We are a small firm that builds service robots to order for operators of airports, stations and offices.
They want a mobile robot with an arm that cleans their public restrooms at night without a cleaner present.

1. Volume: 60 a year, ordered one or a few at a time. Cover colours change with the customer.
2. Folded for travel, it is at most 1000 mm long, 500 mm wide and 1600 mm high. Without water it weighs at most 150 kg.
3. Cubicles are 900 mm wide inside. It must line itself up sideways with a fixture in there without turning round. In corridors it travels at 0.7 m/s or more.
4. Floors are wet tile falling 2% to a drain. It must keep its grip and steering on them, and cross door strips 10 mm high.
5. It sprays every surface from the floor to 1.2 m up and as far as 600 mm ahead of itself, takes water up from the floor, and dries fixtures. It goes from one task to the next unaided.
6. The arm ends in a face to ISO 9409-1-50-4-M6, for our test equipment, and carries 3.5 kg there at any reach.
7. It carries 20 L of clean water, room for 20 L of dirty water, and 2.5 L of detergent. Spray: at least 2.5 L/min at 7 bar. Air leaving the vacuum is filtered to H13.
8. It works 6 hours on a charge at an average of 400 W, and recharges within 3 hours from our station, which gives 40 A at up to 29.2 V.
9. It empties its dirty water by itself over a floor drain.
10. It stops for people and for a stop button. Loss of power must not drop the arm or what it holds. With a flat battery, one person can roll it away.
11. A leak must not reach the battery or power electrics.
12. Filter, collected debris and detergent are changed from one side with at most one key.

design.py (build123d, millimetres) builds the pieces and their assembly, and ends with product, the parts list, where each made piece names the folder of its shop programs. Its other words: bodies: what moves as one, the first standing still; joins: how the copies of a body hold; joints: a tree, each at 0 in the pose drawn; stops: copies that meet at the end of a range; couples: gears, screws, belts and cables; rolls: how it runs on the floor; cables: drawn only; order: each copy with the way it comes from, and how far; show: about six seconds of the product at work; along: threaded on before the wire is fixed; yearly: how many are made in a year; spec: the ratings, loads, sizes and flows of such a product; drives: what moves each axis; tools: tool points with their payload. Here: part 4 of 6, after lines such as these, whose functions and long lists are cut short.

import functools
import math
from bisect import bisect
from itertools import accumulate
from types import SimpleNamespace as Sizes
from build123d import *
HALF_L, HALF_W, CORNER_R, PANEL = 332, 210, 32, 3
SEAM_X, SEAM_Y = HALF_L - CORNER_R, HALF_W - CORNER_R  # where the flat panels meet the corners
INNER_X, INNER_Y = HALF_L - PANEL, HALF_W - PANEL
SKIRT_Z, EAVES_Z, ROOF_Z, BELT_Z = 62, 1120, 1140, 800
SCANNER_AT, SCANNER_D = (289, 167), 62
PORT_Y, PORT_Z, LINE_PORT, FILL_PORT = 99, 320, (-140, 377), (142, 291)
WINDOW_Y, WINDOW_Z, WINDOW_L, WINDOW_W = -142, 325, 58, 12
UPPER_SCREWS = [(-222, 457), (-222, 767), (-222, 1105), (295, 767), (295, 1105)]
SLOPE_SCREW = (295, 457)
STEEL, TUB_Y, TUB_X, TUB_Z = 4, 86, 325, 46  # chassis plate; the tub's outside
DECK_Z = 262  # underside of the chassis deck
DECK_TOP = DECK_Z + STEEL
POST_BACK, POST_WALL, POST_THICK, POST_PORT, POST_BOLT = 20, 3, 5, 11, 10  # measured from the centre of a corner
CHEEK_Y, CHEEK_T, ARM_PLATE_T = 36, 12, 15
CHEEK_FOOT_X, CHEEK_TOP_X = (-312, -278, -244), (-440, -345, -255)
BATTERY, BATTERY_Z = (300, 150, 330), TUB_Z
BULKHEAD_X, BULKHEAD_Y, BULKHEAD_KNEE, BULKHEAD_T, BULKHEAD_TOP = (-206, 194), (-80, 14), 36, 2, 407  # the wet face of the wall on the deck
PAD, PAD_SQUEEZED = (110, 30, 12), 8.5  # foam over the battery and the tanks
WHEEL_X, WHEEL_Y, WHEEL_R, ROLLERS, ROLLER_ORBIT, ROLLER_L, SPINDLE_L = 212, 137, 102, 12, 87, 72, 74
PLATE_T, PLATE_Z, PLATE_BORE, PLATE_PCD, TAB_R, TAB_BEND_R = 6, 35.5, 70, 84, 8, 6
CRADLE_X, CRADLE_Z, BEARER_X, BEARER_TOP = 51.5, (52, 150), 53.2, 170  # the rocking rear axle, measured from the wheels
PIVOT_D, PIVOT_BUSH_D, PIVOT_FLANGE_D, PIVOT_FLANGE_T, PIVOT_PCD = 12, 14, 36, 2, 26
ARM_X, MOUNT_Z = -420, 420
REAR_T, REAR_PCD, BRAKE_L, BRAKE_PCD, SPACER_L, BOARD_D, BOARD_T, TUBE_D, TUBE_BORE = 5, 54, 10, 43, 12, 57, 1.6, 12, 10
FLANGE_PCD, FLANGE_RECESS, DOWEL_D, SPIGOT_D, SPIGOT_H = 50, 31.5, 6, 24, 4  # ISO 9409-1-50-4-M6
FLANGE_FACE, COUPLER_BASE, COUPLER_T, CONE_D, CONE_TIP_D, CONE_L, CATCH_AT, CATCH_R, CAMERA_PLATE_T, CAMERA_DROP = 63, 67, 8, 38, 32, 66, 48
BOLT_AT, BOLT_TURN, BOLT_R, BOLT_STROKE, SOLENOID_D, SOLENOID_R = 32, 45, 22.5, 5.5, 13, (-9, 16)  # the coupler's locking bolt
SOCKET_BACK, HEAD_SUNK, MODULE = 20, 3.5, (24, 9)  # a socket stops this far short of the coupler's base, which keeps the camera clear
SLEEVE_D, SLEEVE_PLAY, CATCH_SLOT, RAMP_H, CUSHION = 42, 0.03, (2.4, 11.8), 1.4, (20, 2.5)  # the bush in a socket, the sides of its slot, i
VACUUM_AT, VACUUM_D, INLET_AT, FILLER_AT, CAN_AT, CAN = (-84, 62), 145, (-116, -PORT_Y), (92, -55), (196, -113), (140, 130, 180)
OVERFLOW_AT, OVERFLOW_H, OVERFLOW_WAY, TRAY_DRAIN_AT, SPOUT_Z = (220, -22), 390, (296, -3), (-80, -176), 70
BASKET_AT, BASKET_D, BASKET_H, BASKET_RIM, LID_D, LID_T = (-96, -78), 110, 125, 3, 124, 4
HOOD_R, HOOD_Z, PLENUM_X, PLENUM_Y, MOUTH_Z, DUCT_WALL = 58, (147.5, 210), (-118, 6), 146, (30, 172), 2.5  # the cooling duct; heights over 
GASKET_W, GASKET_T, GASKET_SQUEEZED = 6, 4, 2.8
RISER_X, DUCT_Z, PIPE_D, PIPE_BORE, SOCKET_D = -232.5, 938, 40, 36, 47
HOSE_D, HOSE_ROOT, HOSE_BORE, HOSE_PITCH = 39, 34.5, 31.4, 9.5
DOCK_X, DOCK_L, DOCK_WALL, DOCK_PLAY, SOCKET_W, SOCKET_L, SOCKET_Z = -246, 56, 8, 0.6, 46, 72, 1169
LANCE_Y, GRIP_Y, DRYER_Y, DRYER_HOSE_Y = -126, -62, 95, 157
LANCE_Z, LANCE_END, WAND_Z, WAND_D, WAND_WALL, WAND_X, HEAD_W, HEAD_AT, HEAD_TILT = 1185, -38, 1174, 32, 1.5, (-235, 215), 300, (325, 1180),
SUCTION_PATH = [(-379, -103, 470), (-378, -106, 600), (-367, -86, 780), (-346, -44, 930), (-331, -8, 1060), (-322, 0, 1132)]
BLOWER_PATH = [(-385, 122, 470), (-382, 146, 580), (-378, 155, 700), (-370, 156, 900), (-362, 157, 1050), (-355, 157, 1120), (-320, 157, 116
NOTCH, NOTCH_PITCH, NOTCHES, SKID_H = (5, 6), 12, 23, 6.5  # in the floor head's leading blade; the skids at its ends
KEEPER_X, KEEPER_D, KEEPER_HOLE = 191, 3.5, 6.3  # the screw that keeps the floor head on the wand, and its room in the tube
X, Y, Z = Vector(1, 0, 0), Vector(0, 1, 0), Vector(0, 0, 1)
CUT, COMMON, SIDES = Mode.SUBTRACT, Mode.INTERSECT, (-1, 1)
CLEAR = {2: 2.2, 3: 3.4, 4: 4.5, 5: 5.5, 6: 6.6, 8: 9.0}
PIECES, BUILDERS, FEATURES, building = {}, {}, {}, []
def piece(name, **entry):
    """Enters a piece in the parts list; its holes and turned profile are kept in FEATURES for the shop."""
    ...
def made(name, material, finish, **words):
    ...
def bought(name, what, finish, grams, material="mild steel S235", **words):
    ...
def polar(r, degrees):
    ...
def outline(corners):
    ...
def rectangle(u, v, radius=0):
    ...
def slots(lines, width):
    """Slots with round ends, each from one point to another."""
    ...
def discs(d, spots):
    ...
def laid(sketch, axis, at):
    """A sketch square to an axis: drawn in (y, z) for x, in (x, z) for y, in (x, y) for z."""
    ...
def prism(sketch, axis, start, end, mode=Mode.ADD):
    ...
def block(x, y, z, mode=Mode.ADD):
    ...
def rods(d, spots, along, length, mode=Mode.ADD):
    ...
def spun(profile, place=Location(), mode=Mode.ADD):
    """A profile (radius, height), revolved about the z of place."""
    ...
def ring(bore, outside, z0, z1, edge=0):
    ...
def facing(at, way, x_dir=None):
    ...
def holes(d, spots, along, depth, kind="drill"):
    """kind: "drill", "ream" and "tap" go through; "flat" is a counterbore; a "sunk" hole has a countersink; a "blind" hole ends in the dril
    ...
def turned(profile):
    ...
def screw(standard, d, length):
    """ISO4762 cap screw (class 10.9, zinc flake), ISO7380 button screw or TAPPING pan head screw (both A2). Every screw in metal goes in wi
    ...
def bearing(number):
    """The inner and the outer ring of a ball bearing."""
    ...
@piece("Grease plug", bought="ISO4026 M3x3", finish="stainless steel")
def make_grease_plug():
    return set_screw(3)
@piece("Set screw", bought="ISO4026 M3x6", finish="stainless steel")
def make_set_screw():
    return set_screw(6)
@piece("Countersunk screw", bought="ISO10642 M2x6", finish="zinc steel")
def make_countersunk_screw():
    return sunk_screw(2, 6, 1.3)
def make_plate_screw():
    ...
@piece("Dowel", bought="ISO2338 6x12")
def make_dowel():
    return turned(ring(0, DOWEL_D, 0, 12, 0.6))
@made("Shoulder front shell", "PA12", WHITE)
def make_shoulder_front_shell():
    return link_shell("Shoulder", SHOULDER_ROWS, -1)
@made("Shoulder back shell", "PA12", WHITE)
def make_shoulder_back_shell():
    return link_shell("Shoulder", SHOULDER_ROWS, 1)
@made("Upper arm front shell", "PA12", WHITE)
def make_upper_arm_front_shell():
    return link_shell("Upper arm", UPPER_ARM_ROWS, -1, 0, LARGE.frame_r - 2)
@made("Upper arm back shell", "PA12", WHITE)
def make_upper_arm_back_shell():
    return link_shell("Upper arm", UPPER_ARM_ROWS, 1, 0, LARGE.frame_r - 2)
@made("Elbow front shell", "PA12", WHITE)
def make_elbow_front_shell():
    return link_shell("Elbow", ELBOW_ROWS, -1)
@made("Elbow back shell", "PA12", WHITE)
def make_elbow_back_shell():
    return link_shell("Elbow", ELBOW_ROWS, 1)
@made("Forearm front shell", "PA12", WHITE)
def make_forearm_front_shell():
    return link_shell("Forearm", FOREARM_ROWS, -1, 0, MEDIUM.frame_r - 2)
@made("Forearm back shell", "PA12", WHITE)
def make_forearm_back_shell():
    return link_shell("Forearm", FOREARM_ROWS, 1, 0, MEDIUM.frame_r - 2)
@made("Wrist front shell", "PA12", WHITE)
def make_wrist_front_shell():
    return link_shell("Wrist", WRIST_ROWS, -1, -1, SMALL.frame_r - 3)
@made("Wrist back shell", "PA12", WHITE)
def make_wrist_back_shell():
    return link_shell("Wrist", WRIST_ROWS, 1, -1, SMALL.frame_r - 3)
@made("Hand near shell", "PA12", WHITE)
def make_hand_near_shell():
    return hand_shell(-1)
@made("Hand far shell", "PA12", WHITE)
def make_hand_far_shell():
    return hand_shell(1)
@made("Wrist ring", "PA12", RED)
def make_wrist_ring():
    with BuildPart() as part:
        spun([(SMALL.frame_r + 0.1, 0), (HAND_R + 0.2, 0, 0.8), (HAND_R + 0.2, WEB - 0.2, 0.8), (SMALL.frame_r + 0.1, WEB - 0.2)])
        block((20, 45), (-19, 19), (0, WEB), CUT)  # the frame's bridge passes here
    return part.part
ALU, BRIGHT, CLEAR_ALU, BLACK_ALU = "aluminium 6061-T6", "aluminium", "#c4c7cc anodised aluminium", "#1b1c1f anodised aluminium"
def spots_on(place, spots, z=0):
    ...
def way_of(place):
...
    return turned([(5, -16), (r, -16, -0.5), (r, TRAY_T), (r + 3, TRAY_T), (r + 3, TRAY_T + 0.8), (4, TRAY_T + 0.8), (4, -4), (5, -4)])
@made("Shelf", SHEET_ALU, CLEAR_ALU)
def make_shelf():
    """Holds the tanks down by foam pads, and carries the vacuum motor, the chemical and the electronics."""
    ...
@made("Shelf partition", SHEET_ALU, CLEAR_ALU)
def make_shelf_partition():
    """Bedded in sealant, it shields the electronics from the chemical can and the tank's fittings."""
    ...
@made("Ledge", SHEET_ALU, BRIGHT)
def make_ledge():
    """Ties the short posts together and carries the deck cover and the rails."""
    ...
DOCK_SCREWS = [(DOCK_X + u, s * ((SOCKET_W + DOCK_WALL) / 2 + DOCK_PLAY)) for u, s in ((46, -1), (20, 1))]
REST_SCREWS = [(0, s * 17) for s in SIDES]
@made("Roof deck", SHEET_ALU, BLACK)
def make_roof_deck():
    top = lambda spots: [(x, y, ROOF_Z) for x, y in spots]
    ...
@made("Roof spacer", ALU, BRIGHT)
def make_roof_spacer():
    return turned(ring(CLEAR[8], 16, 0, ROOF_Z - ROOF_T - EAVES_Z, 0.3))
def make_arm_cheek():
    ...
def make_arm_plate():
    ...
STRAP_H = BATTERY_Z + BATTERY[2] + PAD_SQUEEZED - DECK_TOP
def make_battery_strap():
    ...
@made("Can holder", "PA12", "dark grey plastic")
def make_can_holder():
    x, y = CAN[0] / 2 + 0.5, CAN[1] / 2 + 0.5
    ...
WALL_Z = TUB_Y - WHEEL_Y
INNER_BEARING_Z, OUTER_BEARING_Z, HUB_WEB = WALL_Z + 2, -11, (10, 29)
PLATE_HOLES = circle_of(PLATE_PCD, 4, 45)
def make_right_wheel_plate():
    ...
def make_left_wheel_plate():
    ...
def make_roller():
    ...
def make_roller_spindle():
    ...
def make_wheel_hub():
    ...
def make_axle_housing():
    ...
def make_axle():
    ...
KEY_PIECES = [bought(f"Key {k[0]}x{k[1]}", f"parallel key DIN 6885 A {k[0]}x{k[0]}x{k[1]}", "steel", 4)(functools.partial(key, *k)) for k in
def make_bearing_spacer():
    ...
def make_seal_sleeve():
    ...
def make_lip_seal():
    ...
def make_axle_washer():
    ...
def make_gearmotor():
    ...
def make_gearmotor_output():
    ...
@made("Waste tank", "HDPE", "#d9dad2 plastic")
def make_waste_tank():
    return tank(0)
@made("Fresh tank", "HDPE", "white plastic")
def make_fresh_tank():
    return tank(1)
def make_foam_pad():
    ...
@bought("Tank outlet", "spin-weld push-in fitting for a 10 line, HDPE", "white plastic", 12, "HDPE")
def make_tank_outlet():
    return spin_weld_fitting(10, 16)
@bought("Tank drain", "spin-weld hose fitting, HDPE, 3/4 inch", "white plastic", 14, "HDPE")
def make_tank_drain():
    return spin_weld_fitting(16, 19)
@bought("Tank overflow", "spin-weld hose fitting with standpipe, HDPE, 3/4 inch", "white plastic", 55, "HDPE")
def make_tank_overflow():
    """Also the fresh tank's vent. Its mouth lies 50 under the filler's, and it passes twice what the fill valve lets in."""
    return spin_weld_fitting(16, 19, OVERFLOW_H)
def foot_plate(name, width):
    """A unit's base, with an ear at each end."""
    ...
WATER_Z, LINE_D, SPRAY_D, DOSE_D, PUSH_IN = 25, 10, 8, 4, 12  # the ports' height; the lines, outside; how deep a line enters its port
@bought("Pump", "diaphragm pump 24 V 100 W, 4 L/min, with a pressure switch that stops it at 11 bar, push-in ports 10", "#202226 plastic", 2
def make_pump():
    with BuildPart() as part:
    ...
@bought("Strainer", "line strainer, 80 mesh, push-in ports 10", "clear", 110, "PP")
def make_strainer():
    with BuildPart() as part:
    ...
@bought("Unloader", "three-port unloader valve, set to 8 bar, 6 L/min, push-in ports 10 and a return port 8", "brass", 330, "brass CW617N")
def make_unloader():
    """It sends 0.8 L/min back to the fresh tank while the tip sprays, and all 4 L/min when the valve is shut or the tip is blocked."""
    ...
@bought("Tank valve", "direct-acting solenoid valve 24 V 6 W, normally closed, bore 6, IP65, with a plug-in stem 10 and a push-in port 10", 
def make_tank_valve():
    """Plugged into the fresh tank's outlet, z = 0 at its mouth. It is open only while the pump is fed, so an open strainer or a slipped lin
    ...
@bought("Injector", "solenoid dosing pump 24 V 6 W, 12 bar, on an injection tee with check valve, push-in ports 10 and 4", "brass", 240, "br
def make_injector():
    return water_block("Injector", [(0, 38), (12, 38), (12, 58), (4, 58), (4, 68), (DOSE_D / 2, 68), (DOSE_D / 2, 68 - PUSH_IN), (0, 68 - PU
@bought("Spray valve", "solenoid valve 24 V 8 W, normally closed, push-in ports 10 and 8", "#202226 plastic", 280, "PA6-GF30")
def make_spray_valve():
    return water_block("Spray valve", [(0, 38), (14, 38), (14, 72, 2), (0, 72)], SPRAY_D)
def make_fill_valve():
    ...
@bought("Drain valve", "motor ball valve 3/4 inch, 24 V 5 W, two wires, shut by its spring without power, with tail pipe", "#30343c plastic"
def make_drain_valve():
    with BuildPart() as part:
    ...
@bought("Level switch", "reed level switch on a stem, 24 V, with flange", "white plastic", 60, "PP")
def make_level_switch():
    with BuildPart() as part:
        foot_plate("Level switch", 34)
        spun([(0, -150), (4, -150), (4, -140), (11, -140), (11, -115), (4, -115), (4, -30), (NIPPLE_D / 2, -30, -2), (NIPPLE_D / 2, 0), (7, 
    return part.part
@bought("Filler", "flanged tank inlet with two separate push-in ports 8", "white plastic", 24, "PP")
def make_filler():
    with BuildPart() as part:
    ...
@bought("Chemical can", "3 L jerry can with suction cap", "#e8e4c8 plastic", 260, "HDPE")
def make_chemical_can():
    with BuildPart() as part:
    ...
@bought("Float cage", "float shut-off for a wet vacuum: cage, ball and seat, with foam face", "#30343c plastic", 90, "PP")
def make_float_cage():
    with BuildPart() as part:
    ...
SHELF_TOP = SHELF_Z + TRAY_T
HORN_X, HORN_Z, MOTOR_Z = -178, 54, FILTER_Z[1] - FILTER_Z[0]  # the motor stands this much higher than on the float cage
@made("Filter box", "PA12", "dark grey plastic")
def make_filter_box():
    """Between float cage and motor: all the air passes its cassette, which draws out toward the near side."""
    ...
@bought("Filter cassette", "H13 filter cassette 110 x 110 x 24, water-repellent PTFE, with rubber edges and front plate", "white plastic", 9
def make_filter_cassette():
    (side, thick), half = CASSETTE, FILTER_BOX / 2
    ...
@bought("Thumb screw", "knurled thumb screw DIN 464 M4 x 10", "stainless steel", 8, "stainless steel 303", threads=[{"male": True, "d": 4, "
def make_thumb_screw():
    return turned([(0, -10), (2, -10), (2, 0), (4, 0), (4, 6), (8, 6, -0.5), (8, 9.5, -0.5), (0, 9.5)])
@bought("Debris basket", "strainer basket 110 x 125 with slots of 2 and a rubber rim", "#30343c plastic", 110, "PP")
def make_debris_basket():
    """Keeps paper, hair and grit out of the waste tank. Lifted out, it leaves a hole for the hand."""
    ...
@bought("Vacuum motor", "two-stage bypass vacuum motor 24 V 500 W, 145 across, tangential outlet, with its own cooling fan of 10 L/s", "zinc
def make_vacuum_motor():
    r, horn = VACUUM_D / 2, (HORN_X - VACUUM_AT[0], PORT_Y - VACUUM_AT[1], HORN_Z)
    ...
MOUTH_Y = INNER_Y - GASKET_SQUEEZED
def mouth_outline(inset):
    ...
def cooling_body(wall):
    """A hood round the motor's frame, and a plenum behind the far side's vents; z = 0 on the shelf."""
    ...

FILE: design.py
@made("Cooling duct", "PA12", "dark grey plastic")
def make_cooling_duct():
    """The vacuum motor's fan draws room air through the near side's vents and the top bay into its cap. The duct catches what leaves the motor's frame and leads it out of the far side's vents:
    140 W warm 10 L/s by 12 K, and the electronics' 66 W warm the bay by 4 K."""
    (x, y), way, span = ON_SHELF["Cooling duct"][0]
    with BuildPart() as part:
        prism(rectangle((x - span / 2 - 5, x + span / 2 + 5), (y - 12, y + 12), 3), "z", 0, 2)
        rods(CLEAR[4], level(ears((x, y), way, span), 0), Z, 2, CUT)
        add(cooling_body(0))
        add(cooling_body(DUCT_WALL), mode=CUT)
        rods(101, [(*VACUUM_AT, HOOD_Z[0])], Z, HOOD_Z[1] - HOOD_Z[0], CUT)
        prism(mouth_outline(GASKET_W), "y", MOUTH_Y - DUCT_WALL, MOUTH_Y, CUT)
    return part.part


@made("Duct gasket", "foam", "black foam")
def make_duct_gasket():
    with BuildPart() as part:
        prism(mouth_outline(0) - mouth_outline(GASKET_W), "y", 0, GASKET_T)
    return part.part


def duct(corners, ends):
    """A pipe through corners (x, z, bend radius) in the plane y = 0, with a socket of some bore and depth at its ends."""
    with BuildPart() as part:
        with BuildLine(Plane.XZ) as path:
            FilletPolyline(*[c[:2] for c in corners], radius=corners[1][2])
        route = Wire(path.edges())
        sweep(Plane(route @ 0, z_dir=route % 0) * discs(PIPE_D + 1, [(0, 0)]), route)
        mouths = [(Vector(a[0], 0, a[1]), (Vector(b[0], 0, b[1]) - Vector(a[0], 0, a[1])).normalized(), end) for a, b, end in ((corners[0], corners[1], ends[0]), (corners[-1], corners[-2], ends[1])) if end]
        for at, way, (bore, depth) in mouths:
            rods(SOCKET_D, [at], way, depth + 2)
        sweep(Plane(route @ 0, z_dir=route % 0) * discs(PIPE_BORE - 1, [(0, 0)]), route, mode=CUT)
        for at, way, (bore, depth) in mouths:
            rods(bore, [at], way, depth, CUT)
    return part.part


RISER_Z, PIPE_SOCKET = (PORT_Z + 45, DUCT_Z - 40), (PIPE_D + 0.5, 18)
RISER_SEAL_Z = RISER_Z[1] - 12


def riser_groove(x, z):
    """In the socket on a riser's top, which lifts off; it squeezes the O-ring from 2.5 to 2."""
    rods(PIPE_D + 4, [(x, 0, z - 1.65)], Z, 3.3, CUT)


@piece("Riser seal", bought="ORING 39x2.5")
def make_riser_seal():
    return o_ring(39, 2.5)


@made("Port elbow", "PA12", "dark grey plastic")
def make_port_elbow():
    """Behind the front panel. The hose is pushed into its socket from outside, where a barb catches a groove of it; it stands on the deck."""
    x, z, bore, barb = ON_DECK["Port elbow"][0][0][0], PORT_Z - DECK_TOP, HOSE_D / 2 - 0.3, -1.5 * HOSE_PITCH - 0.2
    with BuildPart() as part:
        add(duct([(HOSE_START + 4.2 - x, z), (RISER_X - x, z, 36), (RISER_X - x, RISER_Z[0] + PIPE_SOCKET[1] - DECK_TOP)], (None, PIPE_SOCKET)))
        spun([(bore, -22, -1), (SOCKET_D / 2, -22), (SOCKET_D / 2, 4), ((PIPE_BORE - 1) / 2, 4), (HOSE_BORE / 2, 0), (bore, 0), (bore, barb + 1), (bore - 1, barb + 0.6), (bore, barb - 2.4)], facing((HOSE_START + 0.2 - x, 0, z), X))
        foot_plate("Port elbow", 26)
        block((-12, 0), (-5, 5), (2, z - PIPE_D / 2 + 0.8))
    return part.part


@made("Riser", "PVC", "grey plastic")
def make_riser():
    return turned(ring(PIPE_BORE, PIPE_D, *RISER_Z))


@made("Suction bend", "PA12", "dark grey plastic")
def make_suction_bend():
    """Its foot is the debris basket's lid, and the origin its middle."""
    riser, (x, y), top = RISER_X - BASKET_AT[0], [a - b for a, b in zip(INLET_AT, BASKET_AT)], DUCT_Z + 12 - SHELF_TOP
    lugs = [(u - BASKET_AT[0], v - BASKET_AT[1], 0) for u, v in LID_EARS]
    with BuildPart() as pipe:
        add(duct([(riser, RISER_Z[1] - PIPE_SOCKET[1] - SHELF_TOP), (riser, top, 40), (x, top, 40), (x, -10)], (PIPE_SOCKET, None)))
        riser_groove(riser, RISER_SEAL_Z - SHELF_TOP)
    with BuildPart() as part:
        prism(discs(LID_D, [(0, 0)]) + slots([[lug[:2] for lug in lugs]], 16), "z", BASKET_RIM, BASKET_RIM + LID_T)
        rods(12, lugs, Z, BASKET_RIM)
        rods(PIPE_D, [(x, y, 0)], Z, 10, CUT)
        rods(9, [(u, v, BASKET_RIM + LID_T) for u, v, _ in lugs], -Z, 1, CUT)
        rods(CLEAR[4], lugs, Z, 10, CUT)
        with Locations((0, y)):
            add(pipe.part)
    return part.part


@made("Exhaust bend", "PA12", "dark grey plastic")
def make_exhaust_bend():
    with BuildPart() as part:
        z = SHELF_TOP + MOTOR_Z + HORN_Z
        add(duct([(RISER_X, RISER_Z[1] - PIPE_SOCKET[1]), (RISER_X, z, 34), (HORN_X + PIPE_SOCKET[1], z)], (PIPE_SOCKET, PIPE_SOCKET)))
        riser_groove(RISER_X, RISER_SEAL_Z)
    return part.part


HOSE_START, HOSE_END = -INNER_X + 22.3, WAND_X[0] + 24


def hose_path(side, through, y):
    """Out of its port, up the front, and onto its tool."""
    start, end = Vector(HOSE_START, side * PORT_Y, PORT_Z), Vector(HOSE_END, y, WAND_Z)
    port, tool = start - X * 32, end - X * 36
    knee = port + Vector(-45, 0, 45)
    return Wire([Edge.make_line(start, port), Edge.make_tangent_arc(port, -X, knee), Edge.make_spline([knee, *through, tool], [Z, X]), Edge.make_line(tool, end)])


def hose(path):
    count = 2 * round(path.length / HOSE_PITCH)
    places, across = [], Y
    for k in range(count + 1):
        way = path % (k / count)
        across = (across - way * across.dot(way)).normalized()
        places.append(Plane(path @ (k / count), x_dir=across, z_dir=way))
    with BuildPart() as part:
        add(Solid.make_loft([Wire.make_circle((HOSE_ROOT if k % 2 else HOSE_D) / 2, p) for k, p in enumerate(places)], ruled=True))
        add(Solid.make_loft([Wire.make_circle(HOSE_BORE / 2, p) for p in places[::2]], ruled=True), mode=CUT)
    return part.part


@bought("Suction hose", "corrugated vacuum hose, 32 bore", "#17181b plastic", 260, "TPE", flexible=True)
def make_suction_hose():
    return hose(hose_path(-1, SUCTION_PATH, 0))


@bought("Blower hose", "corrugated vacuum hose, 32 bore", "#17181b plastic", 260, "TPE", flexible=True)
def make_blower_hose():
    return hose(hose_path(1, BLOWER_PATH, DRYER_HOSE_Y))


@bought("Hose clip", "worm drive hose clip 25 to 40, 9 wide", "blackened steel", 18, "stainless steel 304")
def make_hose_clip():
    r = HOSE_D / 2 - 0.6
    with BuildPart() as part:
        spun(ring(2 * r, 2 * r + 1.4, -4.5, 4.5))
        block((r + 0.3, r + 9), (-7, 7), (-5.5, 5.5))
        rods(7, [(r + 4.5, 7, 0)], Y, 6)
    return part.part


# ================================================================ electrics
@bought("Battery", "lithium iron phosphate battery 25.6 V 110 Ah in a steel box, with management board, protection and thermistor, its posts capped", "#2b4a7a paint", 23650)
def make_battery():
    with BuildPart() as part:
        prism(rectangle(*[(-v / 2, v / 2) for v in BATTERY[:2]], 6), "z", 0, BATTERY[2])
        chamfer(part.edges().group_by(Axis.Z)[-1], 2.5)
        rods(16, [(125, s * 45, BATTERY[2]) for s in SIDES], Z, 14)
    return part.part


def boxed(name, size, fins=0):
    x, y, z = size
    with BuildPart() as part:
        foot_plate(name, min(x, y) / 2)
        prism(rectangle((-x / 2, x / 2), (-y / 2, y / 2), 3), "z", 2, z)
        for k in range(fins):
            block((-x, x), [(k + 0.5) * (y - 12) / fins - y / 2 + 6 + s * 2.5 for s in SIDES], (z - 6, z), CUT)
    return part.part


UNITS = {"Wheel controller": ("brushless controller, two channels, 24 V 2 x 30 A, with encoder inputs and separately fed brake outputs", "#27303a paint", 450, (118, 83, 30), 7),
         "Contactor": ("DC contactor 24 V coil, 100 A, with mirror contact", "#202226 plastic", 350, (44, 48, 62), 0),
         "Main fuse": ("covered fuse holder with 100 A fuse", "#7a2020 plastic", 90, (24, 70, 32), 0),
         "Fuse block": ("covered fuse block 32 V 100 A, four ways, with return studs", "#7a2020 plastic", 160, (36, 70, 38), 0),
         "Converter": ("DC converter 24 V to 12 V, 120 W", BRIGHT, 260, (46, 62, 32), 4),
         "Leak sensor": ("water leak sensor 12 V, potted, with two electrodes underneath", "#202226 plastic", 20, (26, 20, 14), 0),
         "Computer": ("fanless computer 12 V 45 W with inertial sensor and two GMSL inputs", "#27303a paint", 1300, (116, 110, 52), 9),
         "Arm controller": ("motion controller 24 V 10 W for seven axes on RS-485, with a 20 A drive output and a 3 A output for logic and brakes", "#c9ccd1 paint", 450, (94, 60, 42), 0),
         "Safety relay": ("two-channel safety controller 24 V 5 W, with inputs for stop, four fields, watchdog, wheel release and hold-to-run, and two 3 A brake outputs", "#e0b820 plastic", 200, (94, 46, 40), 0),
         "Router": ("mobile and WLAN router 12 V 6 W", "#c9ccd1 paint", 180, (84, 50, 26), 0)}
for unit, (what, finish, grams, size, fins) in UNITS.items():
    bought(unit, what, finish, grams, "ABS" if "plastic" in finish else ALU)(functools.partial(boxed, unit, size, fins))


@bought("Isolator", "battery isolator switch 100 A", "#b5302c plastic", 210, "PA6-GF30")
def make_isolator():
    x, z = ISOLATOR_AT
    with BuildPart() as part:
        prism(rectangle((x - 25, x + 25), (-28, 28), 3), "z", z - 28, DECK_Z)
        rods(34, [(x - 25, 0, z)], -X, 6)
        block((x - 44, x - 31), (-4, 4), (z - 16, z + 16))
        holes(4, [(u, v, DECK_Z) for u, v in ISOLATOR_SCREWS], -Z, 9, "blind tap")
    return part.part


FREEWHEEL = "quarter-turn brake release with a cam that locks past centre, pulling four Bowden cables by 5, with a break contact"
FREEWHEEL_AT, FREEWHEEL_CASE, WING = (ISOLATOR_AT[0] - 25, FREEWHEEL_Y, ISOLATOR_AT[1]), (50, 32, 56), (8, 36)  # the middle of its face; its case; its handle, across and along


@bought("Wheel release", FREEWHEEL, "#27303a paint", 220, ALU)
def make_wheel_release():
    """Lifts all four wheel brakes by hand, without the battery, and stays so until it is turned back."""
    (x, y, z), (long, wide, high), w = FREEWHEEL_AT, FREEWHEEL_CASE, WING[0] / 2
    with BuildPart() as part:
        prism(rectangle((x, x + long), (y - wide / 2, y + wide / 2), 3), "z", z - high / 2, z + high / 2)
        prism(rectangle((x, x + long), (y - 8, y + wide / 2), 3), "z", z, DECK_Z)
        block((x - 9, x), (y + w, y + w + 8), (z + w, z + w + 8))  # the handle's stop, both ways
        rods(WING[0], [FREEWHEEL_AT], X, 20, CUT)
        holes(4, [(u, v, DECK_Z) for u, v in FREEWHEEL_SCREWS], -Z, 9, "blind tap")
    return part.part


@bought("Release handle", FREEWHEEL, "#e0b820 plastic", 30, "PA6-GF30")
def make_release_handle():
    (x, y, z), (wide, long) = FREEWHEEL_AT, WING
    with BuildPart() as part:
        prism(rectangle((y - wide / 2, y + wide / 2), (z - long / 2, z + long / 2), 2), "x", x - 19, x - 1)
        rods(wide - 0.1, [(x - 1, y, z)], X, 20.9)
    return part.part


@bought("Charge contacts", "two-pole charging contact plate 30 V 40 A, with blocking diode", "copper", 140, "PA6-GF30")
def make_charge_contacts():
    """They look down at the dock, and are dead away from it."""
    with BuildPart() as part:
        prism(rectangle(*[(-v / 2, v / 2) for v in CHARGE_PLATE], 4), "z", -2, 0)
        for s in SIDES:
            block((-20, 20), (s * 3, s * 30), (-6, -2))
        rods(CLEAR[4], [(x - CHARGE_X, y, 0) for x, y in CHARGE_SCREWS], -Z, 2, CUT)
    return part.part


def scanner(d, aside=(0, 0)):
    """A head d across, under the flange that fills the liner's pocket."""
    low, r = SLOT_LOW + 9, d / 2
    with BuildPart() as part:
        spun([(0, low), (r, low, 2), (r, low + 5), (r - 1, low + 5), (r - 1, low + 13), (r, low + 13), (r, SCANNER_TOP), (0, SCANNER_TOP)], Pos(*aside))
        rods(SCANNER_D, [(0, 0, SCANNER_TOP)], -Z, 6)
        rods(9, [(u, v, SCANNER_TOP) for u, v in SCANNER_PADS], Z, DECK_Z - SCANNER_TOP)
        holes(4, [(u, v, DECK_Z) for u, v in SCANNER_PADS], -Z, 9, "blind tap")
    return part.part


SCANNER = "laser scanner, 360 degrees, 24 V 3 W, {} across, with a protective field output"


@bought("Scanner", SCANNER.format(SCANNER_D), "#2c2e33 paint", 170, "ABS")
def make_scanner():
    return scanner(SCANNER_D)


@bought("Small scanner", SCANNER.format(38), "#2c2e33 paint", 90, "ABS")
def make_small_scanner():
    """Set back in the far front slot, which stays open at its corner."""
    return scanner(38, (-8, -8))


FRONT_CAMERA_Z, FRONT_CAMERA_X = WINDOW_Z, -INNER_X + 0.5 + CAMERA[2]


@made("Camera stand", "PA12", "dark grey plastic")
def make_camera_stand():
    (x, y), _, _ = ON_DECK["Camera stand"][0]
    with BuildPart() as part:
        foot_plate("Camera stand", 12)
        block((FRONT_CAMERA_X - x, FRONT_CAMERA_X + 4 - x), (WINDOW_Y - y - 9, WINDOW_Y - y + 7), (6, FRONT_CAMERA_Z + 30 - DECK_TOP))
        prism(outline([(FRONT_CAMERA_X - x + 2, 6), (FRONT_CAMERA_X - x + 9.5, 0), (FRONT_CAMERA_X - x + 10.2, 2), (FRONT_CAMERA_X - x + 10, 18), (FRONT_CAMERA_X - x + 2, 22)]), "y", -5, 5)
        rods(CLEAR[3], [(FRONT_CAMERA_X - x, WINDOW_Y - y, FRONT_CAMERA_Z + v - DECK_TOP) for _, v in CAMERA_HOLES], X, 4, CUT)
    return part.part


def panel_thread(male, z0, z1):
    return [{"male": male, "d": 22, "pitch": 1.5, "from": [0, 0, z0], "to": [0, 0, z1]}]


@bought("Stop button", "emergency stop button for a 22 hole, two break contacts, 24 V", "#d8281e plastic", 70, "PA6", threads=panel_thread(True, 0, -18))
def make_stop_button():
    return turned([(0, -48), (10, -48), (10, -18), (11, -18), (11, 0), (16, 0), (16, 10, -1), (9, 10), (9, 20), (20, 20, 1.5), (20, 32, 6), (0, 32)])


@bought("Release button", "flush push button for a 22 hole, hold-to-run, two make contacts, 24 V", "stainless steel", 35, "stainless steel 303", threads=panel_thread(True, 0, -18))
def make_release_button():
    return turned([(0, -34), (10, -34), (10, -18), (11, -18), (11, 0), (12.5, 0), (12.5, 1.2, -0.5), (8, 1.2), (8, 0.8), (0, 0.8)])


@bought("Sounder", "panel sounder for a 22 hole, 12 V 1 W", "#050506 plastic", 25, "ABS", threads=panel_thread(True, 0, -18))
def make_sounder():
    return turned([(0, -32), (10, -32), (10, -18), (11, -18), (11, 0), (12.5, 0), (12.5, 1), (10, 1), (10, -6), (0, -6)])


@bought("Panel nut", "ring nut M22 x 1.5", "black plastic", 3, "PA6", threads=panel_thread(False, 0, -6))
def make_panel_nut():
    return turned(ring(22, 29, -6, 0, 0.3))


@made("Valve board", "FR4", "green")
def make_valve_board():
    """Lacquered against splashes, but for its plugs."""
    with BuildPart() as part:
        prism(rectangle(*[(-v / 2, v / 2) for v in VALVE_BOARD], 2), "z", 0, BOARD_T)
        rods(BOARD_HOLE, [(u, v, 0) for u, v in VALVE_BOARD_HOLES], Z, BOARD_T, CUT)
    return part.part


@bought("Short spacer", "hexagon spacer M3 x 8, male and female", "brass", 1, "brass C360", threads=stud(4))
def make_short_spacer():
    with BuildPart() as part:
        prism(outline([polar(5 / math.sqrt(3), 60 * k) for k in range(6)]), "z", 0, 8)
        rods(3, [(0, 0, 0)], -Z, 4)
        holes(3, [(0, 0, 8)], -Z, 5, "blind tap")
    return part.part


@functools.cache
def grommet(hole, sheet, collar=0):
    @bought(f"Grommet {hole}x{sheet}" + " with collar" * bool(collar), f"open rubber grommet for a {hole} hole in {sheet} sheet" + f", with a collar of {collar}" * bool(collar), "black rubber", round(hole / 8), "rubber EPDM")
    def make_grommet():
        r, lip = hole / 2, 1.5
        top = sheet + (collar or lip)
        return turned([(r - 1.8, -lip), (r, -lip), (r + 0.7, -0.4), (r + 0.7, 0), (r, 0), (r, sheet), (r + lip, sheet), (r + lip, top, 1), (r - 1.8, top, 0.7)])
    return make_grommet


CLAMP_H = 30


@bought("Line clamp", "cord grip clamp for an 8 line, rubber lined", "black plastic", 12, "PP")
def make_line_clamp():
    """Takes the arm's pull on the spray line."""
    with BuildPart() as part:
        prism(rectangle((-6.5, CLAMP_SCREW + 7), (-8, 8), 3), "z", 0, CLAMP_H)
        rods(SPRAY_D, [(0, -8, SEAM_Y - POST_BACK + LINE_PORT[0])], Y, 16, CUT)
        rods(CLEAR[4], [(CLAMP_SCREW, 0, 0)], Z, CLAMP_H, CUT)
    return part.part


@piece("Insert", bought="INSERT M4x6")
def make_insert():
    return turned(ring(4, 5, -6, 0))


@piece("Magnet", bought="MAGNET 8x5")
def make_magnet():
    return turned(ring(0, 8, 0, 5))


# ================================================================ docks and tools; y = 0 on the socket's axis
TOOL_BLACK = "#1d1e22 plastic"
SOCKET_X, RIB_AT = DOCK_X - 6, DOCK_X + 33
SOCKET_END = SOCKET_X + SOCKET_L


PIN_X = SOCKET_X + CATCH_AT - SOCKET_BACK


@made("Dock", "PA12", TOOL_BLACK)
def make_dock():
    """A cradle. The socket's two ribs drop into its grooves, which take the arm's push and twist; the coupler's pin swings through the notch in its floor."""
    w, floor, lip, groove = SOCKET_W / 2 + DOCK_PLAY, SOCKET_Z - SOCKET_W / 2, SOCKET_Z + 8, 4 + DOCK_PLAY
    with BuildPart() as part:
        prism(outline([(-w - DOCK_WALL, ROOF_Z), (w + DOCK_WALL, ROOF_Z), (w + DOCK_WALL, lip, 2), (w + 3, lip), (w, lip - 6), (w, floor), (-w, floor), (-w, lip - 6), (-w - 3, lip), (-w - DOCK_WALL, lip, 2)]), "x", DOCK_X, DOCK_X + DOCK_L)
        prism(outline([(RIB_AT + s * u, z) for s in SIDES for u, z in [(groove, floor), (groove, lip - 6), (groove + 3, lip)][::s]]), "y", -w - 3.3, w + 3.3, CUT)
        block((PIN_X - groove, PIN_X + groove), (-10, 18), (SOCKET_Z - CATCH_R - 1, floor), CUT)
        rods(2.8, [(x, y, ROOF_Z) for x, y in DOCK_SCREWS], Z, 14, CUT)
    return part.part


SOCKET_DEPTH, CUSHION_GROOVE = CONE_L - SOCKET_BACK + 0.5, 1.5  # the cone's tip squeezes the O-ring by 0.5
SLEEVE_PLACE = facing((SOCKET_X, 0, SOCKET_Z), X, (0, *polar(1, 270 + BOLT_TURN / 2)))


def catch_slot(before=3):
    """Seen from outside, midway between where the pin enters and where it locks. The ramp draws the cone in, and the pin ends on the land."""
    (near, far), land = CATCH_SLOT, CATCH_AT - SOCKET_BACK - DOWEL_D / 2
    back = land + DOWEL_D + 0.6
    return outline([(near - 3, -before), (near - 3, -2), (near, 1), (near, land - RAMP_H), (-near, land), (-far, land, 2.5), (-far, back, 2.5), (far, back, 2.5), (far, 1), (far + 3, -2), (far + 3, -before)])


@made("Socket bush", "stainless steel 303", "blackened steel")
def make_socket_bush():
    """Turned to the coupler's cone, so that a locked tool rocks 0.1 degrees at most."""
    taper = lambda z: (CONE_D - (CONE_D - CONE_TIP_D) * (SOCKET_BACK + z) / CONE_L) / 2 + SLEEVE_PLAY
    out = Vector(*polar(1, -1.5 * BOLT_TURN))
    with BuildPart() as part:
        spun([(taper(0) + 1, 0), (SLEEVE_D / 2, 0, -0.3), (SLEEVE_D / 2, SOCKET_DEPTH, -0.5), (taper(SOCKET_DEPTH), SOCKET_DEPTH), (taper(1), 1)])
        prism(catch_slot(), "x", 0, SLEEVE_D, CUT)
        holes(6.1, [out * SLEEVE_D / 2 + Z * (BOLT_AT - SOCKET_BACK)], -out, 4.5)
    return part.part


@piece("Socket cushion", bought="ORING {}x{}".format(*CUSHION))
def make_socket_cushion():
    """Presses the cone back, and so its pin onto the land."""
    return o_ring(*CUSHION)


def socket():
    """Holds the bush, and takes the coupler with its camera on top: the cross pin runs in along the slot in one lower corner and turns down into the window; the bolt finds the hole in the other."""
    w, slot, reach, bore = SOCKET_W / 2, DOWEL_D / 2 + 0.4, CATCH_R + 0.6, SLEEVE_D / 2 + 0.15
    entry, groove = Pos(0, SOCKET_Z) * Rot(0, 0, BOLT_TURN), CUSHION[0] + CUSHION[1]
    with BuildPart() as part:
        prism(outline([(-w, SOCKET_Z - w, 4), (w, SOCKET_Z - w, 4), (w, SOCKET_Z + w, 20), (-w, SOCKET_Z + w, 20)]), "x", SOCKET_X, SOCKET_END)
        block((RIB_AT - 4, RIB_AT + 4), (-w - 3, w + 3), (SOCKET_Z - w + 4, SOCKET_Z + 2))
        rods(2 * bore, [(SOCKET_X, 0, SOCKET_Z)], X, SOCKET_DEPTH, CUT)
        spun(ring(groove - 3.1, groove + 3.1, SOCKET_DEPTH, SOCKET_DEPTH + CUSHION_GROOVE), SLEEVE_PLACE, CUT)
        prism(entry * rectangle((-slot, slot), (-reach, 0)), "x", SOCKET_X, PIN_X + slot, CUT)
        loft([laid(entry * rectangle((-slot - e, slot + e), (-reach, 0)), "x", SOCKET_X + 3 - 3 * e) for e in (1, 0)], mode=CUT)
        window = [(0, 0), polar(reach + 0.2, 270 + BOLT_TURN), polar(reach + 1.5, 270 + BOLT_TURN * 0.75), (14, -reach), (-slot - 1, -reach), (-slot - 1, 0)]
        prism(Pos(0, SOCKET_Z) * outline(window), "x", PIN_X - DOWEL_D / 2 - RAMP_H, PIN_X + slot, CUT)
        rods(2 * slot + 0.4, [(SOCKET_X + BOLT_AT - SOCKET_BACK, 0, SOCKET_Z)], (0, *polar(1, 270 - BOLT_TURN)), SOCKET_W, CUT)
    return part.part


BAR_Y, BAR_T, BAR_Z = -11, 5, (1156, 1174)
BAR_SCREWS = [(x, sum(BAR_Z) / 2) for x in (SOCKET_END + 7, SOCKET_END + 19, LANCE_END - 8)]


@made("Lance socket", "PA12", TOOL_BLACK)
def make_lance_socket():
    with BuildPart() as part:
        add(socket())
        block((SOCKET_END, SOCKET_END + 26), (BAR_Y + BAR_T, 10), (ROOF_Z + 10, BAR_Z[1]))
        rods(2.8, [(x, BAR_Y + BAR_T, z) for x, z in BAR_SCREWS[:2]], Y, 13, CUT)
    return part.part


@made("Lance bar", SHEET_ALU, CLEAR_ALU)
def make_lance_bar():
    with BuildPart() as part:
        prism(rectangle((SOCKET_END + 0.2, LANCE_END), BAR_Z, 1), "y", BAR_Y, BAR_Y + BAR_T)
        prism(slots([((x, sum(BAR_Z) / 2), (x + 18, sum(BAR_Z) / 2)) for x in (-146, -114, -82)], 6), "y", BAR_Y, BAR_Y + BAR_T, CUT)
        rods(4, [(x, BAR_Y, z) for x, z in BAR_SCREWS], Y, BAR_T, CUT)
    return part.part


NOZZLE_THREAD, HOLDER_L, TIP_Z, TIP_SEAT, TIP_END = 13.16, 16, 24, 34, 42  # G1/4


@made("Nozzle holder", "PA12", TOOL_BLACK)
def make_nozzle_holder():
    """Its foot stands on the roof while the lance is parked."""
    with BuildPart() as part:
        prism(outline([(BAR_Y - 5, ROOF_Z), (11, ROOF_Z), (11, LANCE_Z + 10, 9), (BAR_Y, LANCE_Z + 10, 9), (BAR_Y, BAR_Z[1]), (BAR_Y + BAR_T, BAR_Z[1]), (BAR_Y + BAR_T, BAR_Z[0] - 0.2), (BAR_Y - 5, BAR_Z[0] - 0.2)]), "x", LANCE_END - HOLDER_L, LANCE_END)
        rods(NOZZLE_THREAD + 0.4, [(LANCE_END, 0, LANCE_Z)], -X, HOLDER_L, CUT)
        rods(2.8, [(BAR_SCREWS[2][0], BAR_Y + BAR_T, BAR_SCREWS[2][1])], Y, 13, CUT)
    return part.part


def pipe_thread(male, z0, z1):
    return {"male": male, "d": NOZZLE_THREAD, "pitch": 1.337, "from": [0, 0, z0], "to": [0, 0, z1]}


@made("Nozzle", "brass C360", "brass", threads=[pipe_thread(True, -HOLDER_L - 9, -HOLDER_L + 4), pipe_thread(True, TIP_SEAT, TIP_SEAT - 7)])
def make_nozzle():
    r = NOZZLE_THREAD / 2
    return turned([(3, -HOLDER_L - 9), (r, -HOLDER_L - 9, -1), (r, 0), (9.5, 0, -0.5), (9.5, 12), (7.5, 12), (7.5, TIP_Z - 0.5), (r, TIP_Z - 0.5), (r, TIP_SEAT, -1), (3, TIP_SEAT)])


@bought("Fan tip", "flat-fan spray tip 65 degrees, size 05, in its cap nut G1/4", "brass", 28, "brass CW617N", threads=[pipe_thread(False, TIP_SEAT - 7, TIP_SEAT)])
def make_fan_tip():
    """3.2 L/min at 8 bar, in a fan 380 wide at 300."""
    r, dome = NOZZLE_THREAD / 2, TIP_END - 2.4
    with BuildPart() as part:
        spun([(r + 0.2, TIP_Z), (9.5, TIP_Z), (9.5, TIP_END, -2), (0, TIP_END), (0, dome + 1.2), (1.3, dome + 0.4), (1.3, TIP_SEAT + 2), (3, TIP_SEAT), (r, TIP_SEAT), (r, TIP_SEAT - 7), (r + 0.2, TIP_SEAT - 7)])
        prism(outline([(0, dome), (1.3, TIP_END + 0.5), (-1.3, TIP_END + 0.5)]), "y", -10, 10, CUT)
    return part.part


@bought("Check valve", "anti-drip check valve G1/4, 11 bar", TOOL_BLACK, 45, "PP", threads=[pipe_thread(False, 0, -11), pipe_thread(False, -48, -37)])
def make_check_valve():
    r = NOZZLE_THREAD / 2
    return turned([(r, 0), (10, 0), (10, -8), (10.8, -8), (10.8, -40), (10, -40), (10, -48), (r, -48), (r, -37), (3, -37), (3, -11), (r, -11)])


@bought("Line coupling", "stainless swivel elbow G1/4 for an 8 line", "stainless steel", 70, "stainless steel 304", threads=[pipe_thread(True, 9, 0)])
def make_line_coupling():
    with BuildPart() as part:
        spun([(0, -66), (7, -66, -2), (7, -50), (9, -50), (9, -38), (6.5, -38), (6.5, -26), (9, -26), (9, -12), (7.5, -12), (7.5, 0), (NOZZLE_THREAD / 2, 0), (NOZZLE_THREAD / 2, 9), (0, 9)])
        rods(12, [(0, 0, -58)], X, 23)
        rods(11, [(18, 0, -58)], -Z, 12)
        rods(6, [(0, 0, 9)], -Z, 68, CUT)
    return part.part


@made("Wand tube", ALU, BLACK_ALU)
def make_wand_tube():
    with BuildPart() as part:
        spun(ring(WAND_D - 2 * WAND_WALL, WAND_D, *WAND_X))
        holes(KEEPER_HOLE, [(WAND_D / 2, 0, KEEPER_X)], -X, WAND_WALL + 0.5)
    return part.part


@made("Wand grip", "PA12", TOOL_BLACK)
def make_wand_grip():
    rings = (-105, -25)
    with BuildPart() as part:
        add(socket())
        prism(outline([(SOCKET_END, -20), (SOCKET_END + 55, 6, 30), (rings[1] + 10, 6, 5), (rings[1] + 10, 30), (SOCKET_END + 40, 30, 20), (SOCKET_END, 20)]), "z", WAND_Z - 12, WAND_Z + 8)
        for x in rings:
            block((x - 10, x + 10), (25, -GRIP_Y), (WAND_Z - 12, WAND_Z + 8))
            rods(WAND_D + 10, [(x - 10, -GRIP_Y, WAND_Z)], X, 20)
        rods(WAND_D + 0.4, [(rings[0] - 10, -GRIP_Y, WAND_Z)], X, 120, CUT)
    return part.part


@made("Wand rest", "PA12", TOOL_BLACK)
def make_wand_rest():
    with BuildPart() as part:
        vee = WAND_D * math.sqrt(0.5)
        prism(outline([(-23, ROOF_Z), (23, ROOF_Z), (23, WAND_Z - 4, 1), (vee - 4, WAND_Z - 4), (0, WAND_Z - vee), (4 - vee, WAND_Z - 4), (-23, WAND_Z - 4, 1)]), "x", -8, 8)
        rods(2.8, [(u, v, ROOF_Z) for u, v in REST_SCREWS], Z, 14, CUT)
    return part.part


HEAD_PLACE = Pos(HEAD_AT[0], 0, HEAD_AT[1]) * Rot(0, -HEAD_TILT, 0)
HEAD_BAR, KEEPER_Z = (46, 28), WAND_Z - 23.6  # along the air, and across; the seat of the keeper
# The head turns this far each way on the wand, until the keeper meets the side of its hole: it lies flat on a floor that falls 4 %.
HEAD_SWIVEL = round(math.degrees(math.asin(KEEPER_HOLE / WAND_D) - math.asin(KEEPER_D / WAND_D)), 2)


def flare(rows, wall):
    """Sections along x: (x, width, height, corner radius, z)."""
    return [laid(rectangle((-w / 2 + wall, w / 2 - wall), (z - h / 2 + wall, z + h / 2 - wall), r - wall), "x", x) for x, w, h, r, z in rows]


@made("Floor head", "PA12", TOOL_BLACK)
def make_floor_head():
    """A neck that swivels on the wand, a fan that spreads the suction, and the bar with the slot between two squeegee blades. A skid at each end sets the height."""
    long, thick = HEAD_BAR
    fan = [(WAND_X[1] + 4, 40, 40, 19, WAND_Z), (250, 70, 36, 16, WAND_Z + 1), (312, HEAD_W - 24, 18, 8, HEAD_AT[1] - 6)]
    with BuildPart() as part:
        spun([(0, -52), (19, -52, 1), (19, -40), (24, -36, 4), (24, -12, 4), (20.5, -8), (20.5, 8), (0, 8)], facing((WAND_X[1], 0, WAND_Z), X))
        loft(flare(fan, 0), ruled=True)
        loft(flare([(246, 20, 20, 9, WAND_Z + 6), (300, 34, 36, 15, WAND_Z + 16), (330, 36, 40, 16, WAND_Z + 21), (340, 24, 26, 11, WAND_Z + 21)], 0), ruled=True)
        add(extrude(HEAD_PLACE * laid(rectangle((-long / 2, long / 2), (-thick / 2, thick / 2), 7), "y", -HEAD_W / 2), HEAD_W, dir=Y, mode=Mode.PRIVATE))
        for y in (-HEAD_W / 2, HEAD_W / 2 - 5):
            add(extrude(HEAD_PLACE * laid(outline([(0, -7), (long / 2 + SKID_H, -7, 5), (long / 2 + SKID_H, 7, 5), (0, 7)]), "y", y), 5, dir=Y, mode=Mode.PRIVATE))
        loft(flare(fan, 2.5), ruled=True, mode=CUT)
        add(extrude(HEAD_PLACE * laid(rectangle((-long / 2 + 3, long / 2 + 1), (-5, 5)), "y", 6 - HEAD_W / 2), HEAD_W - 12, dir=Y, mode=Mode.PRIVATE), mode=CUT)
        rods(WAND_D + 0.4, [(WAND_X[1], 0, WAND_Z)], -X, 60, CUT)
        rods(WAND_D - 2 * WAND_WALL, [(WAND_X[1], 0, WAND_Z)], X, 10, CUT)
        rods(8, [(KEEPER_X, 0, KEEPER_Z)], -Z, 2, CUT)
        rods(2.8, [(KEEPER_X, 0, KEEPER_Z)], Z, 10, CUT)
    return part.part


BLADE = (HEAD_W - 14, 20, 2)


@made("Squeegee blade", "rubber EPDM", "grey rubber")
def make_squeegee_blade():
    with BuildPart() as part:
        prism(rectangle((0, BLADE[1]), (-BLADE[0] / 2, BLADE[0] / 2), 1), "z", 0, BLADE[2])
    return part.part


@made("Notched blade", "rubber EPDM", "grey rubber")
def make_notched_blade():
    """The leading blade. With the skids on the floor its notches leave 520 mm2 for water and air, and the plain blade behind it wipes dry."""
    with BuildPart() as part:
        add(make_squeegee_blade())
        with Locations((BLADE[1], 0)), GridLocations(0, NOTCH_PITCH, 1, NOTCHES):
            Box(2 * NOTCH[1], NOTCH[0], 2 * BLADE[2], mode=CUT)
    return part.part


@made("Drying nozzle", "PA12", TOOL_BLACK)
def make_drying_nozzle():
    """Blows the vacuum motor's warm, filtered exhaust through a flat mouth."""
    y, root = DRYER_HOSE_Y - DRYER_Y, HOSE_END + 0.5
    with BuildPart() as part:
        add(socket())
        block((SOCKET_END - 4, SOCKET_END + 24), (10, y - 10), (WAND_Z - 12, WAND_Z + 6))
        block((-72, -60), (y - 6, y + 6), (ROOF_Z, WAND_Z - 8))
        rods(WAND_D, [(WAND_X[0], y, WAND_Z)], X, root - WAND_X[0])
        rods(WAND_D + 8, [(root, y, WAND_Z)], X, 70)
        mouth = [(root + 68, 38, 38, 18, WAND_Z), (-70, 50, 24, 11, WAND_Z), (20, 60, 12, 5, WAND_Z)]
        loft([Pos(0, y) * s for s in flare(mouth, 0)], ruled=True)
        loft([Pos(0, y) * s for s in flare(mouth, 2.2)], ruled=True, mode=CUT)
        rods(WAND_D - 4, [(WAND_X[0], y, WAND_Z)], X, root + 69 - WAND_X[0], CUT)
    return part.part


# ================================================================ where every copy stands, and the order in which it gets there
PLACES, BODIES, JOINS, HINGES, STOPS, COUPLES, DRIVES = {}, {"chassis": []}, [], [], [], [], []
CAP_SCREW, BUTTON_SCREW, TAPPING_SCREW = "ISO4762", "ISO7380", "TAPPING"


def xyz(v):
    return [round(c, 3) + 0.0 for c in Vector(v)]


def copy_of(make, place, body):
    PLACES.setdefault(make.piece, []).append(place)
    name = f"{make.piece}-{len(PLACES[make.piece])}"
    BODIES.setdefault(body, []).append(name)
    return name


class Bench:
    """An assembly and its steps. Places and ways are given in its own frame; a way points to where the piece comes from."""

    def __init__(self, name, body="chassis", frame=Location()):
        self.name, self.body, self.frame, self.steps = name, body, frame, []

    def way(self, v):
        return (self.frame * Pos(v)).position - self.frame.position

    def step(self, names, *moves, **words):
        moves = [self.way(m) for m in moves]
        route = {"path": [xyz(m) for m in moves]} if len(moves) > 1 else {"from": xyz(moves[0].normalized()), "travel": round(moves[0].length)} if moves else {}
        self.steps.append({"put": names, **route, **words})

    def put(self, make, place=Location(), *moves, body=None, **words):
        name = copy_of(make, self.frame * place, body or self.body)
        self.step([name], *moves, **words)
        return name

    def put_all(self, make, places, *moves, body=None):
        names = [copy_of(make, self.frame * place, body or self.body) for place in places]
        self.step(names, *moves)
        return names

    def unit(self, makes, bodies, place, *moves):
        """The parts of one bought unit, each on its own body."""
        names = [copy_of(make, self.frame * place, body) for make, body in zip(makes, bodies)]
        self.step(names, *moves)
        return names

    def screws(self, standard, d, length, spots, way, body=None, then=()):
        """spots: where the heads bear; then: the further way out of a narrow place."""
        return self.put_all(screw(standard, d, length), [facing(s, way) for s in spots], way * (length + 2), *then, body=body)

    def take(self, other, *moves):
        self.steps.append({"group": other.name, "steps": other.steps})
        self.step([f"@{other.name}"], *moves)


def join(how, first, *others):
    JOINS.extend([first, other, how] for other in others)


def hinge(name, on, moves, at, axis, **words):
    HINGES.append({"name": name, "type": "hinge", "on": on, "moves": moves, "at": xyz(at), "axis": xyz(axis), **words})


def level(spots, z):
    return [(s[0], s[1], z) for s in spots]


def at_corner(x, y, z=0):
    """For a piece that is drawn for the corner +x +y."""
    return Pos(x, y, z) * Rot(0, 0, {(True, True): 0, (False, True): 90, (False, False): 180, (True, False): 270}[x > 0, y > 0])

def stand(bench, table, z, name, *moves):
    """Bought units, each screwed down by its two ears."""
    names = [bench.put(BUILDERS[name], Pos(*at, z), *(moves or [Z * 400])) for at, _, _ in table[name]]
    bench.screws(BUTTON_SCREW, 4, 6, level([spot for place in table[name] for spot in ears(*place)], z + 2), Z)
    return names


QUARTERS = [(sx, sy) for sx in SIDES for sy in SIDES]
SIDE_NAME, END_NAME = {-1: "near", 1: "far"}, {-1: "front", 1: "rear"}
robot = Bench("robot")


# ---------------------------------------------------------------- chassis and wheel drives
def across_tub(s, x):
    """A plate of the rear axle, x from the wheels and facing away from them."""
    return Pos(WHEEL_X, 0, WHEEL_R) * Rot(0, 0, 90 - 90 * s) * Pos(x)


def panel_button(bench, make, place, t, *then):
    """then: the nut's further way out of a narrow place."""
    bench.put(make, place, way_of(place) * 60)
    bench.put(make_panel_nut, place * Pos(0, 0, -t), way_of(place) * -60, *then)


def weld_chassis():
    """Gives the rear floor."""
    far, near = robot.put(make_tub_half), robot.put(make_near_tub_half, Location(), -Y * 100)
    ends = [robot.put(make_end_plate, Rot(0, 0, 90 - 90 * s) * Pos(TUB_X), X * s * 20) for s in SIDES]
    deck = robot.put(make_deck, Location(), Z * 20)
    join("weld", far, near, deck, *ends)
    join("weld", near, deck, *ends)
    join("weld", deck, *ends)
    for sx, sy in QUARTERS:
        join("weld", robot.put(make_deck_rib, Pos(sx * RIB_X) * Rot(0, 0, 90 - 90 * sy), Y * sy * 130), deck, far if sy > 0 else near)
    bulkhead = robot.put(make_bulkhead, Location(), Z * 20)
    join("weld", bulkhead, deck)
    bearers = robot.put_all(make_axle_bearer, [across_tub(s, BEARER_X) for s in SIDES], -Z * 130)
    floor = robot.put(make_rear_floor, Location(), -Z * 20)
    for bearer in bearers:
        join("weld", bearer, far, near, floor)
    for magnet in robot.put_all(make_magnet, [facing((-HALF_L + HATCH_T, y, z), X) for y, z in MAGNETS], -X * 10):
        join("glue", magnet, ends[0])
    robot.put(make_isolator, Location(), -Z * 5, X * 190, Z * 200)
    robot.screws(BUTTON_SCREW, 4, 10, level(ISOLATOR_SCREWS, DECK_TOP), Z)
    cheek_y = [s * (CHEEK_Y + CHEEK_T / 2) for s in SIDES]
    robot.put_all(make_arm_cheek, [Pos(0, y) for y in cheek_y], Z * 20)
    robot.screws(CAP_SCREW, 6, 16, [(x, y, DECK_Z) for x in CHEEK_FOOT_X for y in cheek_y], -Z, then=[X * 220, Z * 220])
    release = robot.unit([make_wheel_release, make_release_handle], ["chassis", "release handle"], Location(), -Z * 5, X * 190, -Y * 10, Z * 200)
    robot.screws(BUTTON_SCREW, 4, 10, level(FREEWHEEL_SCREWS, DECK_TOP), Z)
    hinge("wheel release", "chassis", "release handle", FREEWHEEL_AT, X, range=[0, 90], holds_by=release)
    STOPS.extend({"joint": "wheel release", "at": at, "between": release} for at in (0, 90))
    robot.put(make_arm_plate, Location(), Z * 20)
    for hole, spots in ((HARNESS_HOLE, [SUPPLY_WAY, *CABLE_WAYS, OVERFLOW_WAY]), (LEAD_HOLE, SCANNER_LEADS)):
        join("press", deck, *robot.put_all(grommet(hole, STEEL), [Pos(*at, DECK_Z) for at in spots], Z * 10))
    join("press", bulkhead, *robot.put_all(grommet(BULKHEAD_HOLE, BULKHEAD_T), [facing((BULKHEAD_X[0], y, BULKHEAD_RUN), X) for y in BULKHEAD_WAYS], X * 10))
    robot.screws(CAP_SCREW, 6, 20, [(x, y, MOUNT_Z - 7) for x in CHEEK_TOP_X for y in cheek_y], Z)
    panel_button(robot, make_release_button, facing((-TUB_X - STEEL, RELEASE_Y, ISOLATOR_AT[1]), -X), STEEL, X * 150 + Y * 10, Z * 220)
    return floor


def wheel_frame(sx, sy):
    return f"{SIDE_NAME[sy]} {END_NAME[sx]} wheel", facing((sx * WHEEL_X, sy * WHEEL_Y, WHEEL_R), Y * sy, -Z)


def fit_wheel_drive(bench, sx, sy, *moves):
    """moves: the gearmotor's way out."""
    (wheel, frame), carrier = wheel_frame(sx, sy), bench.body
    motor_parts = bench.unit([make_gearmotor, make_gearmotor_output], [carrier, wheel], frame, *moves)
    unit = Bench(f"{wheel} axle", wheel, frame)
    housing = unit.put(make_axle_housing, body=carrier)
    inner = unit.unit(bearing(6004), [wheel, carrier], Pos(0, 0, INNER_BEARING_Z), -Z * 24)
    axle = unit.put(make_axle, Location(), -Z * 90)
    unit.put(make_bearing_spacer, Location(), Z * 70)
    outer = unit.unit(bearing(6004), [wheel, carrier], Pos(0, 0, OUTER_BEARING_Z), Z * 44)
    seal = unit.put(make_lip_seal, Location(), Z * 32, body=carrier)
    unit.put(make_seal_sleeve, Location(), Z * 32)
    join("press", axle, inner[0], outer[0], *[unit.put(make, Location(), X * 50) for make in KEY_PIECES])
    join("press", housing, inner[1], outer[1], seal)
    bench.take(unit, Y * sy * 170)
    bench.screws(CAP_SCREW, 5, 16, spots_on(frame, MOTOR_HOLES, WALL_Z + 3), Y * sy)
    hinge(wheel, carrier, wheel, frame.position, -Y)
    DRIVES.append({"joint": wheel, "by": motor_parts, "rated": 15, "peak": 35, "speed": 450, "brake": True})


def fit_rear_axle(floor):
    """Built on the bench with both its drives, slid in through the walls, and hung on two pins."""
    axle, middle = Bench("rear axle", "rear axle"), Vector(WHEEL_X, 0, WHEEL_R)
    hinge("rear axle", "chassis", "rear axle", middle, X, range=[-ROCK, ROCK], holds_by="load")
    sides = [axle.put(make_cradle_side, Pos(middle) * Rot(0, 0, 90 - 90 * s), *[Y * 20] * (s > 0)) for s in SIDES]
    for s in SIDES:
        cheek = axle.put(make_cradle_cheek, across_tub(s, CRADLE_X - STEEL), X * s * 20)
        join("weld", cheek, *sides)
        join("press", cheek, axle.put(make_pivot_bush, facing(middle + X * s * CRADLE_X, X * s), X * s * 10))
    for s, side in zip(SIDES, sides):
        fit_wheel_drive(axle, 1, s, Z * 110)
        STOPS.append({"joint": "rear axle", "at": -s * ROCK, "between": [side, floor]})
    robot.take(axle, Y * 290)
    for s in SIDES:
        seat = facing(middle + X * s * (BEARER_X + STEEL), X * s, Y)
        robot.put(make_pivot_pin, seat, X * s * 14)
        robot.screws(BUTTON_SCREW, 4, 6, spots_on(seat, PIVOT_HOLES, PIVOT_FLANGE_T), X * s)


TYRES = []


def fit_wheel(sx, sy):
    """Wheels on one diagonal have the same hand, so that the robot can also run sideways."""
    wheel, frame = wheel_frame(sx, sy)
    bench, hand, rollers = Bench(wheel, wheel, frame), sx * sy, []
    bench.put(make_wheel_hub)
    for s in SIDES:
        bench.put(make_right_wheel_plate if hand > 0 else make_left_wheel_plate, Rot(90 - 90 * s, 0, 0), Z * s * 30)
        bench.put_all(make_plate_screw, [facing(p, Z * s) for p in level(PLATE_HOLES, s * (PLATE_Z + PLATE_T))], Z * s * 18)
    for k in range(ROLLERS):
        out = X.rotate(Axis.Z, 360 * k / ROLLERS)
        along, body = (Z.cross(out) * hand + Z).normalized(), f"{wheel} roller {k + 1}"
        rollers.append(bench.unit([make_roller, make_roller_spindle], [body, wheel], facing(out * ROLLER_ORBIT, along, out), out * 50)[0])
        for s in SIDES:
            bench.screws(BUTTON_SCREW, 5, 12, [out * ROLLER_ORBIT + along * s * (SPINDLE_L / 2 + PLATE_T)], along * s)
        hinge(body, wheel, body, (frame * Pos(out * ROLLER_ORBIT)).position, bench.way(along))
    robot.take(bench, Y * sy * 130)
    robot.put(make_axle_washer, frame * Pos(0, 0, HUB_WEB[1]), Y * sy * 50, body=wheel)
    robot.screws(BUTTON_SCREW, 8, 20, spots_on(frame, [(0, 0)], HUB_WEB[1] + 4), Y * sy, wheel)
    TYRES.append([wheel, *rollers])


fit_rear_axle(weld_chassis())
for one_side in SIDES:
    fit_wheel_drive(robot, -1, one_side, X * 130, Y * -one_side * 40, Z * 380)

# ---------------------------------------------------------------- frame, supply, water and air
POSTS = {(name, s): robot.put(BUILDERS.get(f"{SIDE_NAME[s].title()} {name.lower()}", BUILDERS[name]), at_corner(x, s * SEAM_Y), Z * 30) for name, (x, _) in POST_CORNERS.items() for s in SIDES}
for post_name, latch_spots in (("Front post", UPPER_SCREWS[:3]), ("Rear post", [*UPPER_SCREWS[3:], SLOPE_SCREW])):
    join("press", POSTS[post_name, -1], *robot.put_all(make_latch_receptacle, [facing((x, -INNER_Y, z), -Y) for x, z in latch_spots], -Y * 12))
for one_side in SIDES:
    robot.screws(CAP_SCREW, 8, 20, level([b for b in POST_BOLTS if b[1] * one_side > 0], DECK_Z), -Z, then=[Y * one_side * 60])
robot.put(make_battery_floor, Location(), -Z * 20)
robot.screws(BUTTON_SCREW, 4, 8, level(FLOOR_SCREWS, TUB_Z - STEEL), -Z)
robot.put(make_battery, Pos(0, 0, BATTERY_Z), Z * 1100)
strap = Bench("battery strap")
join("glue", strap.put(make_battery_strap, Pos(0, 0, DECK_TOP)), strap.put(make_foam_pad, Pos(0, 0, DECK_TOP + STRAP_H - PAD[2]) * Rot(0, 0, 90), X * 50))
robot.take(strap, Z * 900)
robot.screws(BUTTON_SCREW, 4, 6, [(*STRAP_SCREW, DECK_TOP + STRAP_T)], Z)
robot.screws(BUTTON_SCREW, 4, 6, [(0, BULKHEAD_Y[0] + BULKHEAD_T + STRAP_T, STRAP_TOP_Z)], Y)
robot.put(make_fill_valve, Pos(FILL_X, FILL_PORT[0], DECK_TOP), Z * 200)
robot.screws(BUTTON_SCREW, 4, 10, [(FILL_X + u, FILL_PORT[0] + v, DECK_Z) for u, v in FILL_SCREWS], -Z)
DECK_UNITS = {name: stand(robot, ON_DECK, DECK_TOP, name, Z * 900) for name in ON_DECK if name != "Camera stand"}
robot.put(make_charge_contacts, Pos(CHARGE_X, 0, TUB_Z), -Z * 20)
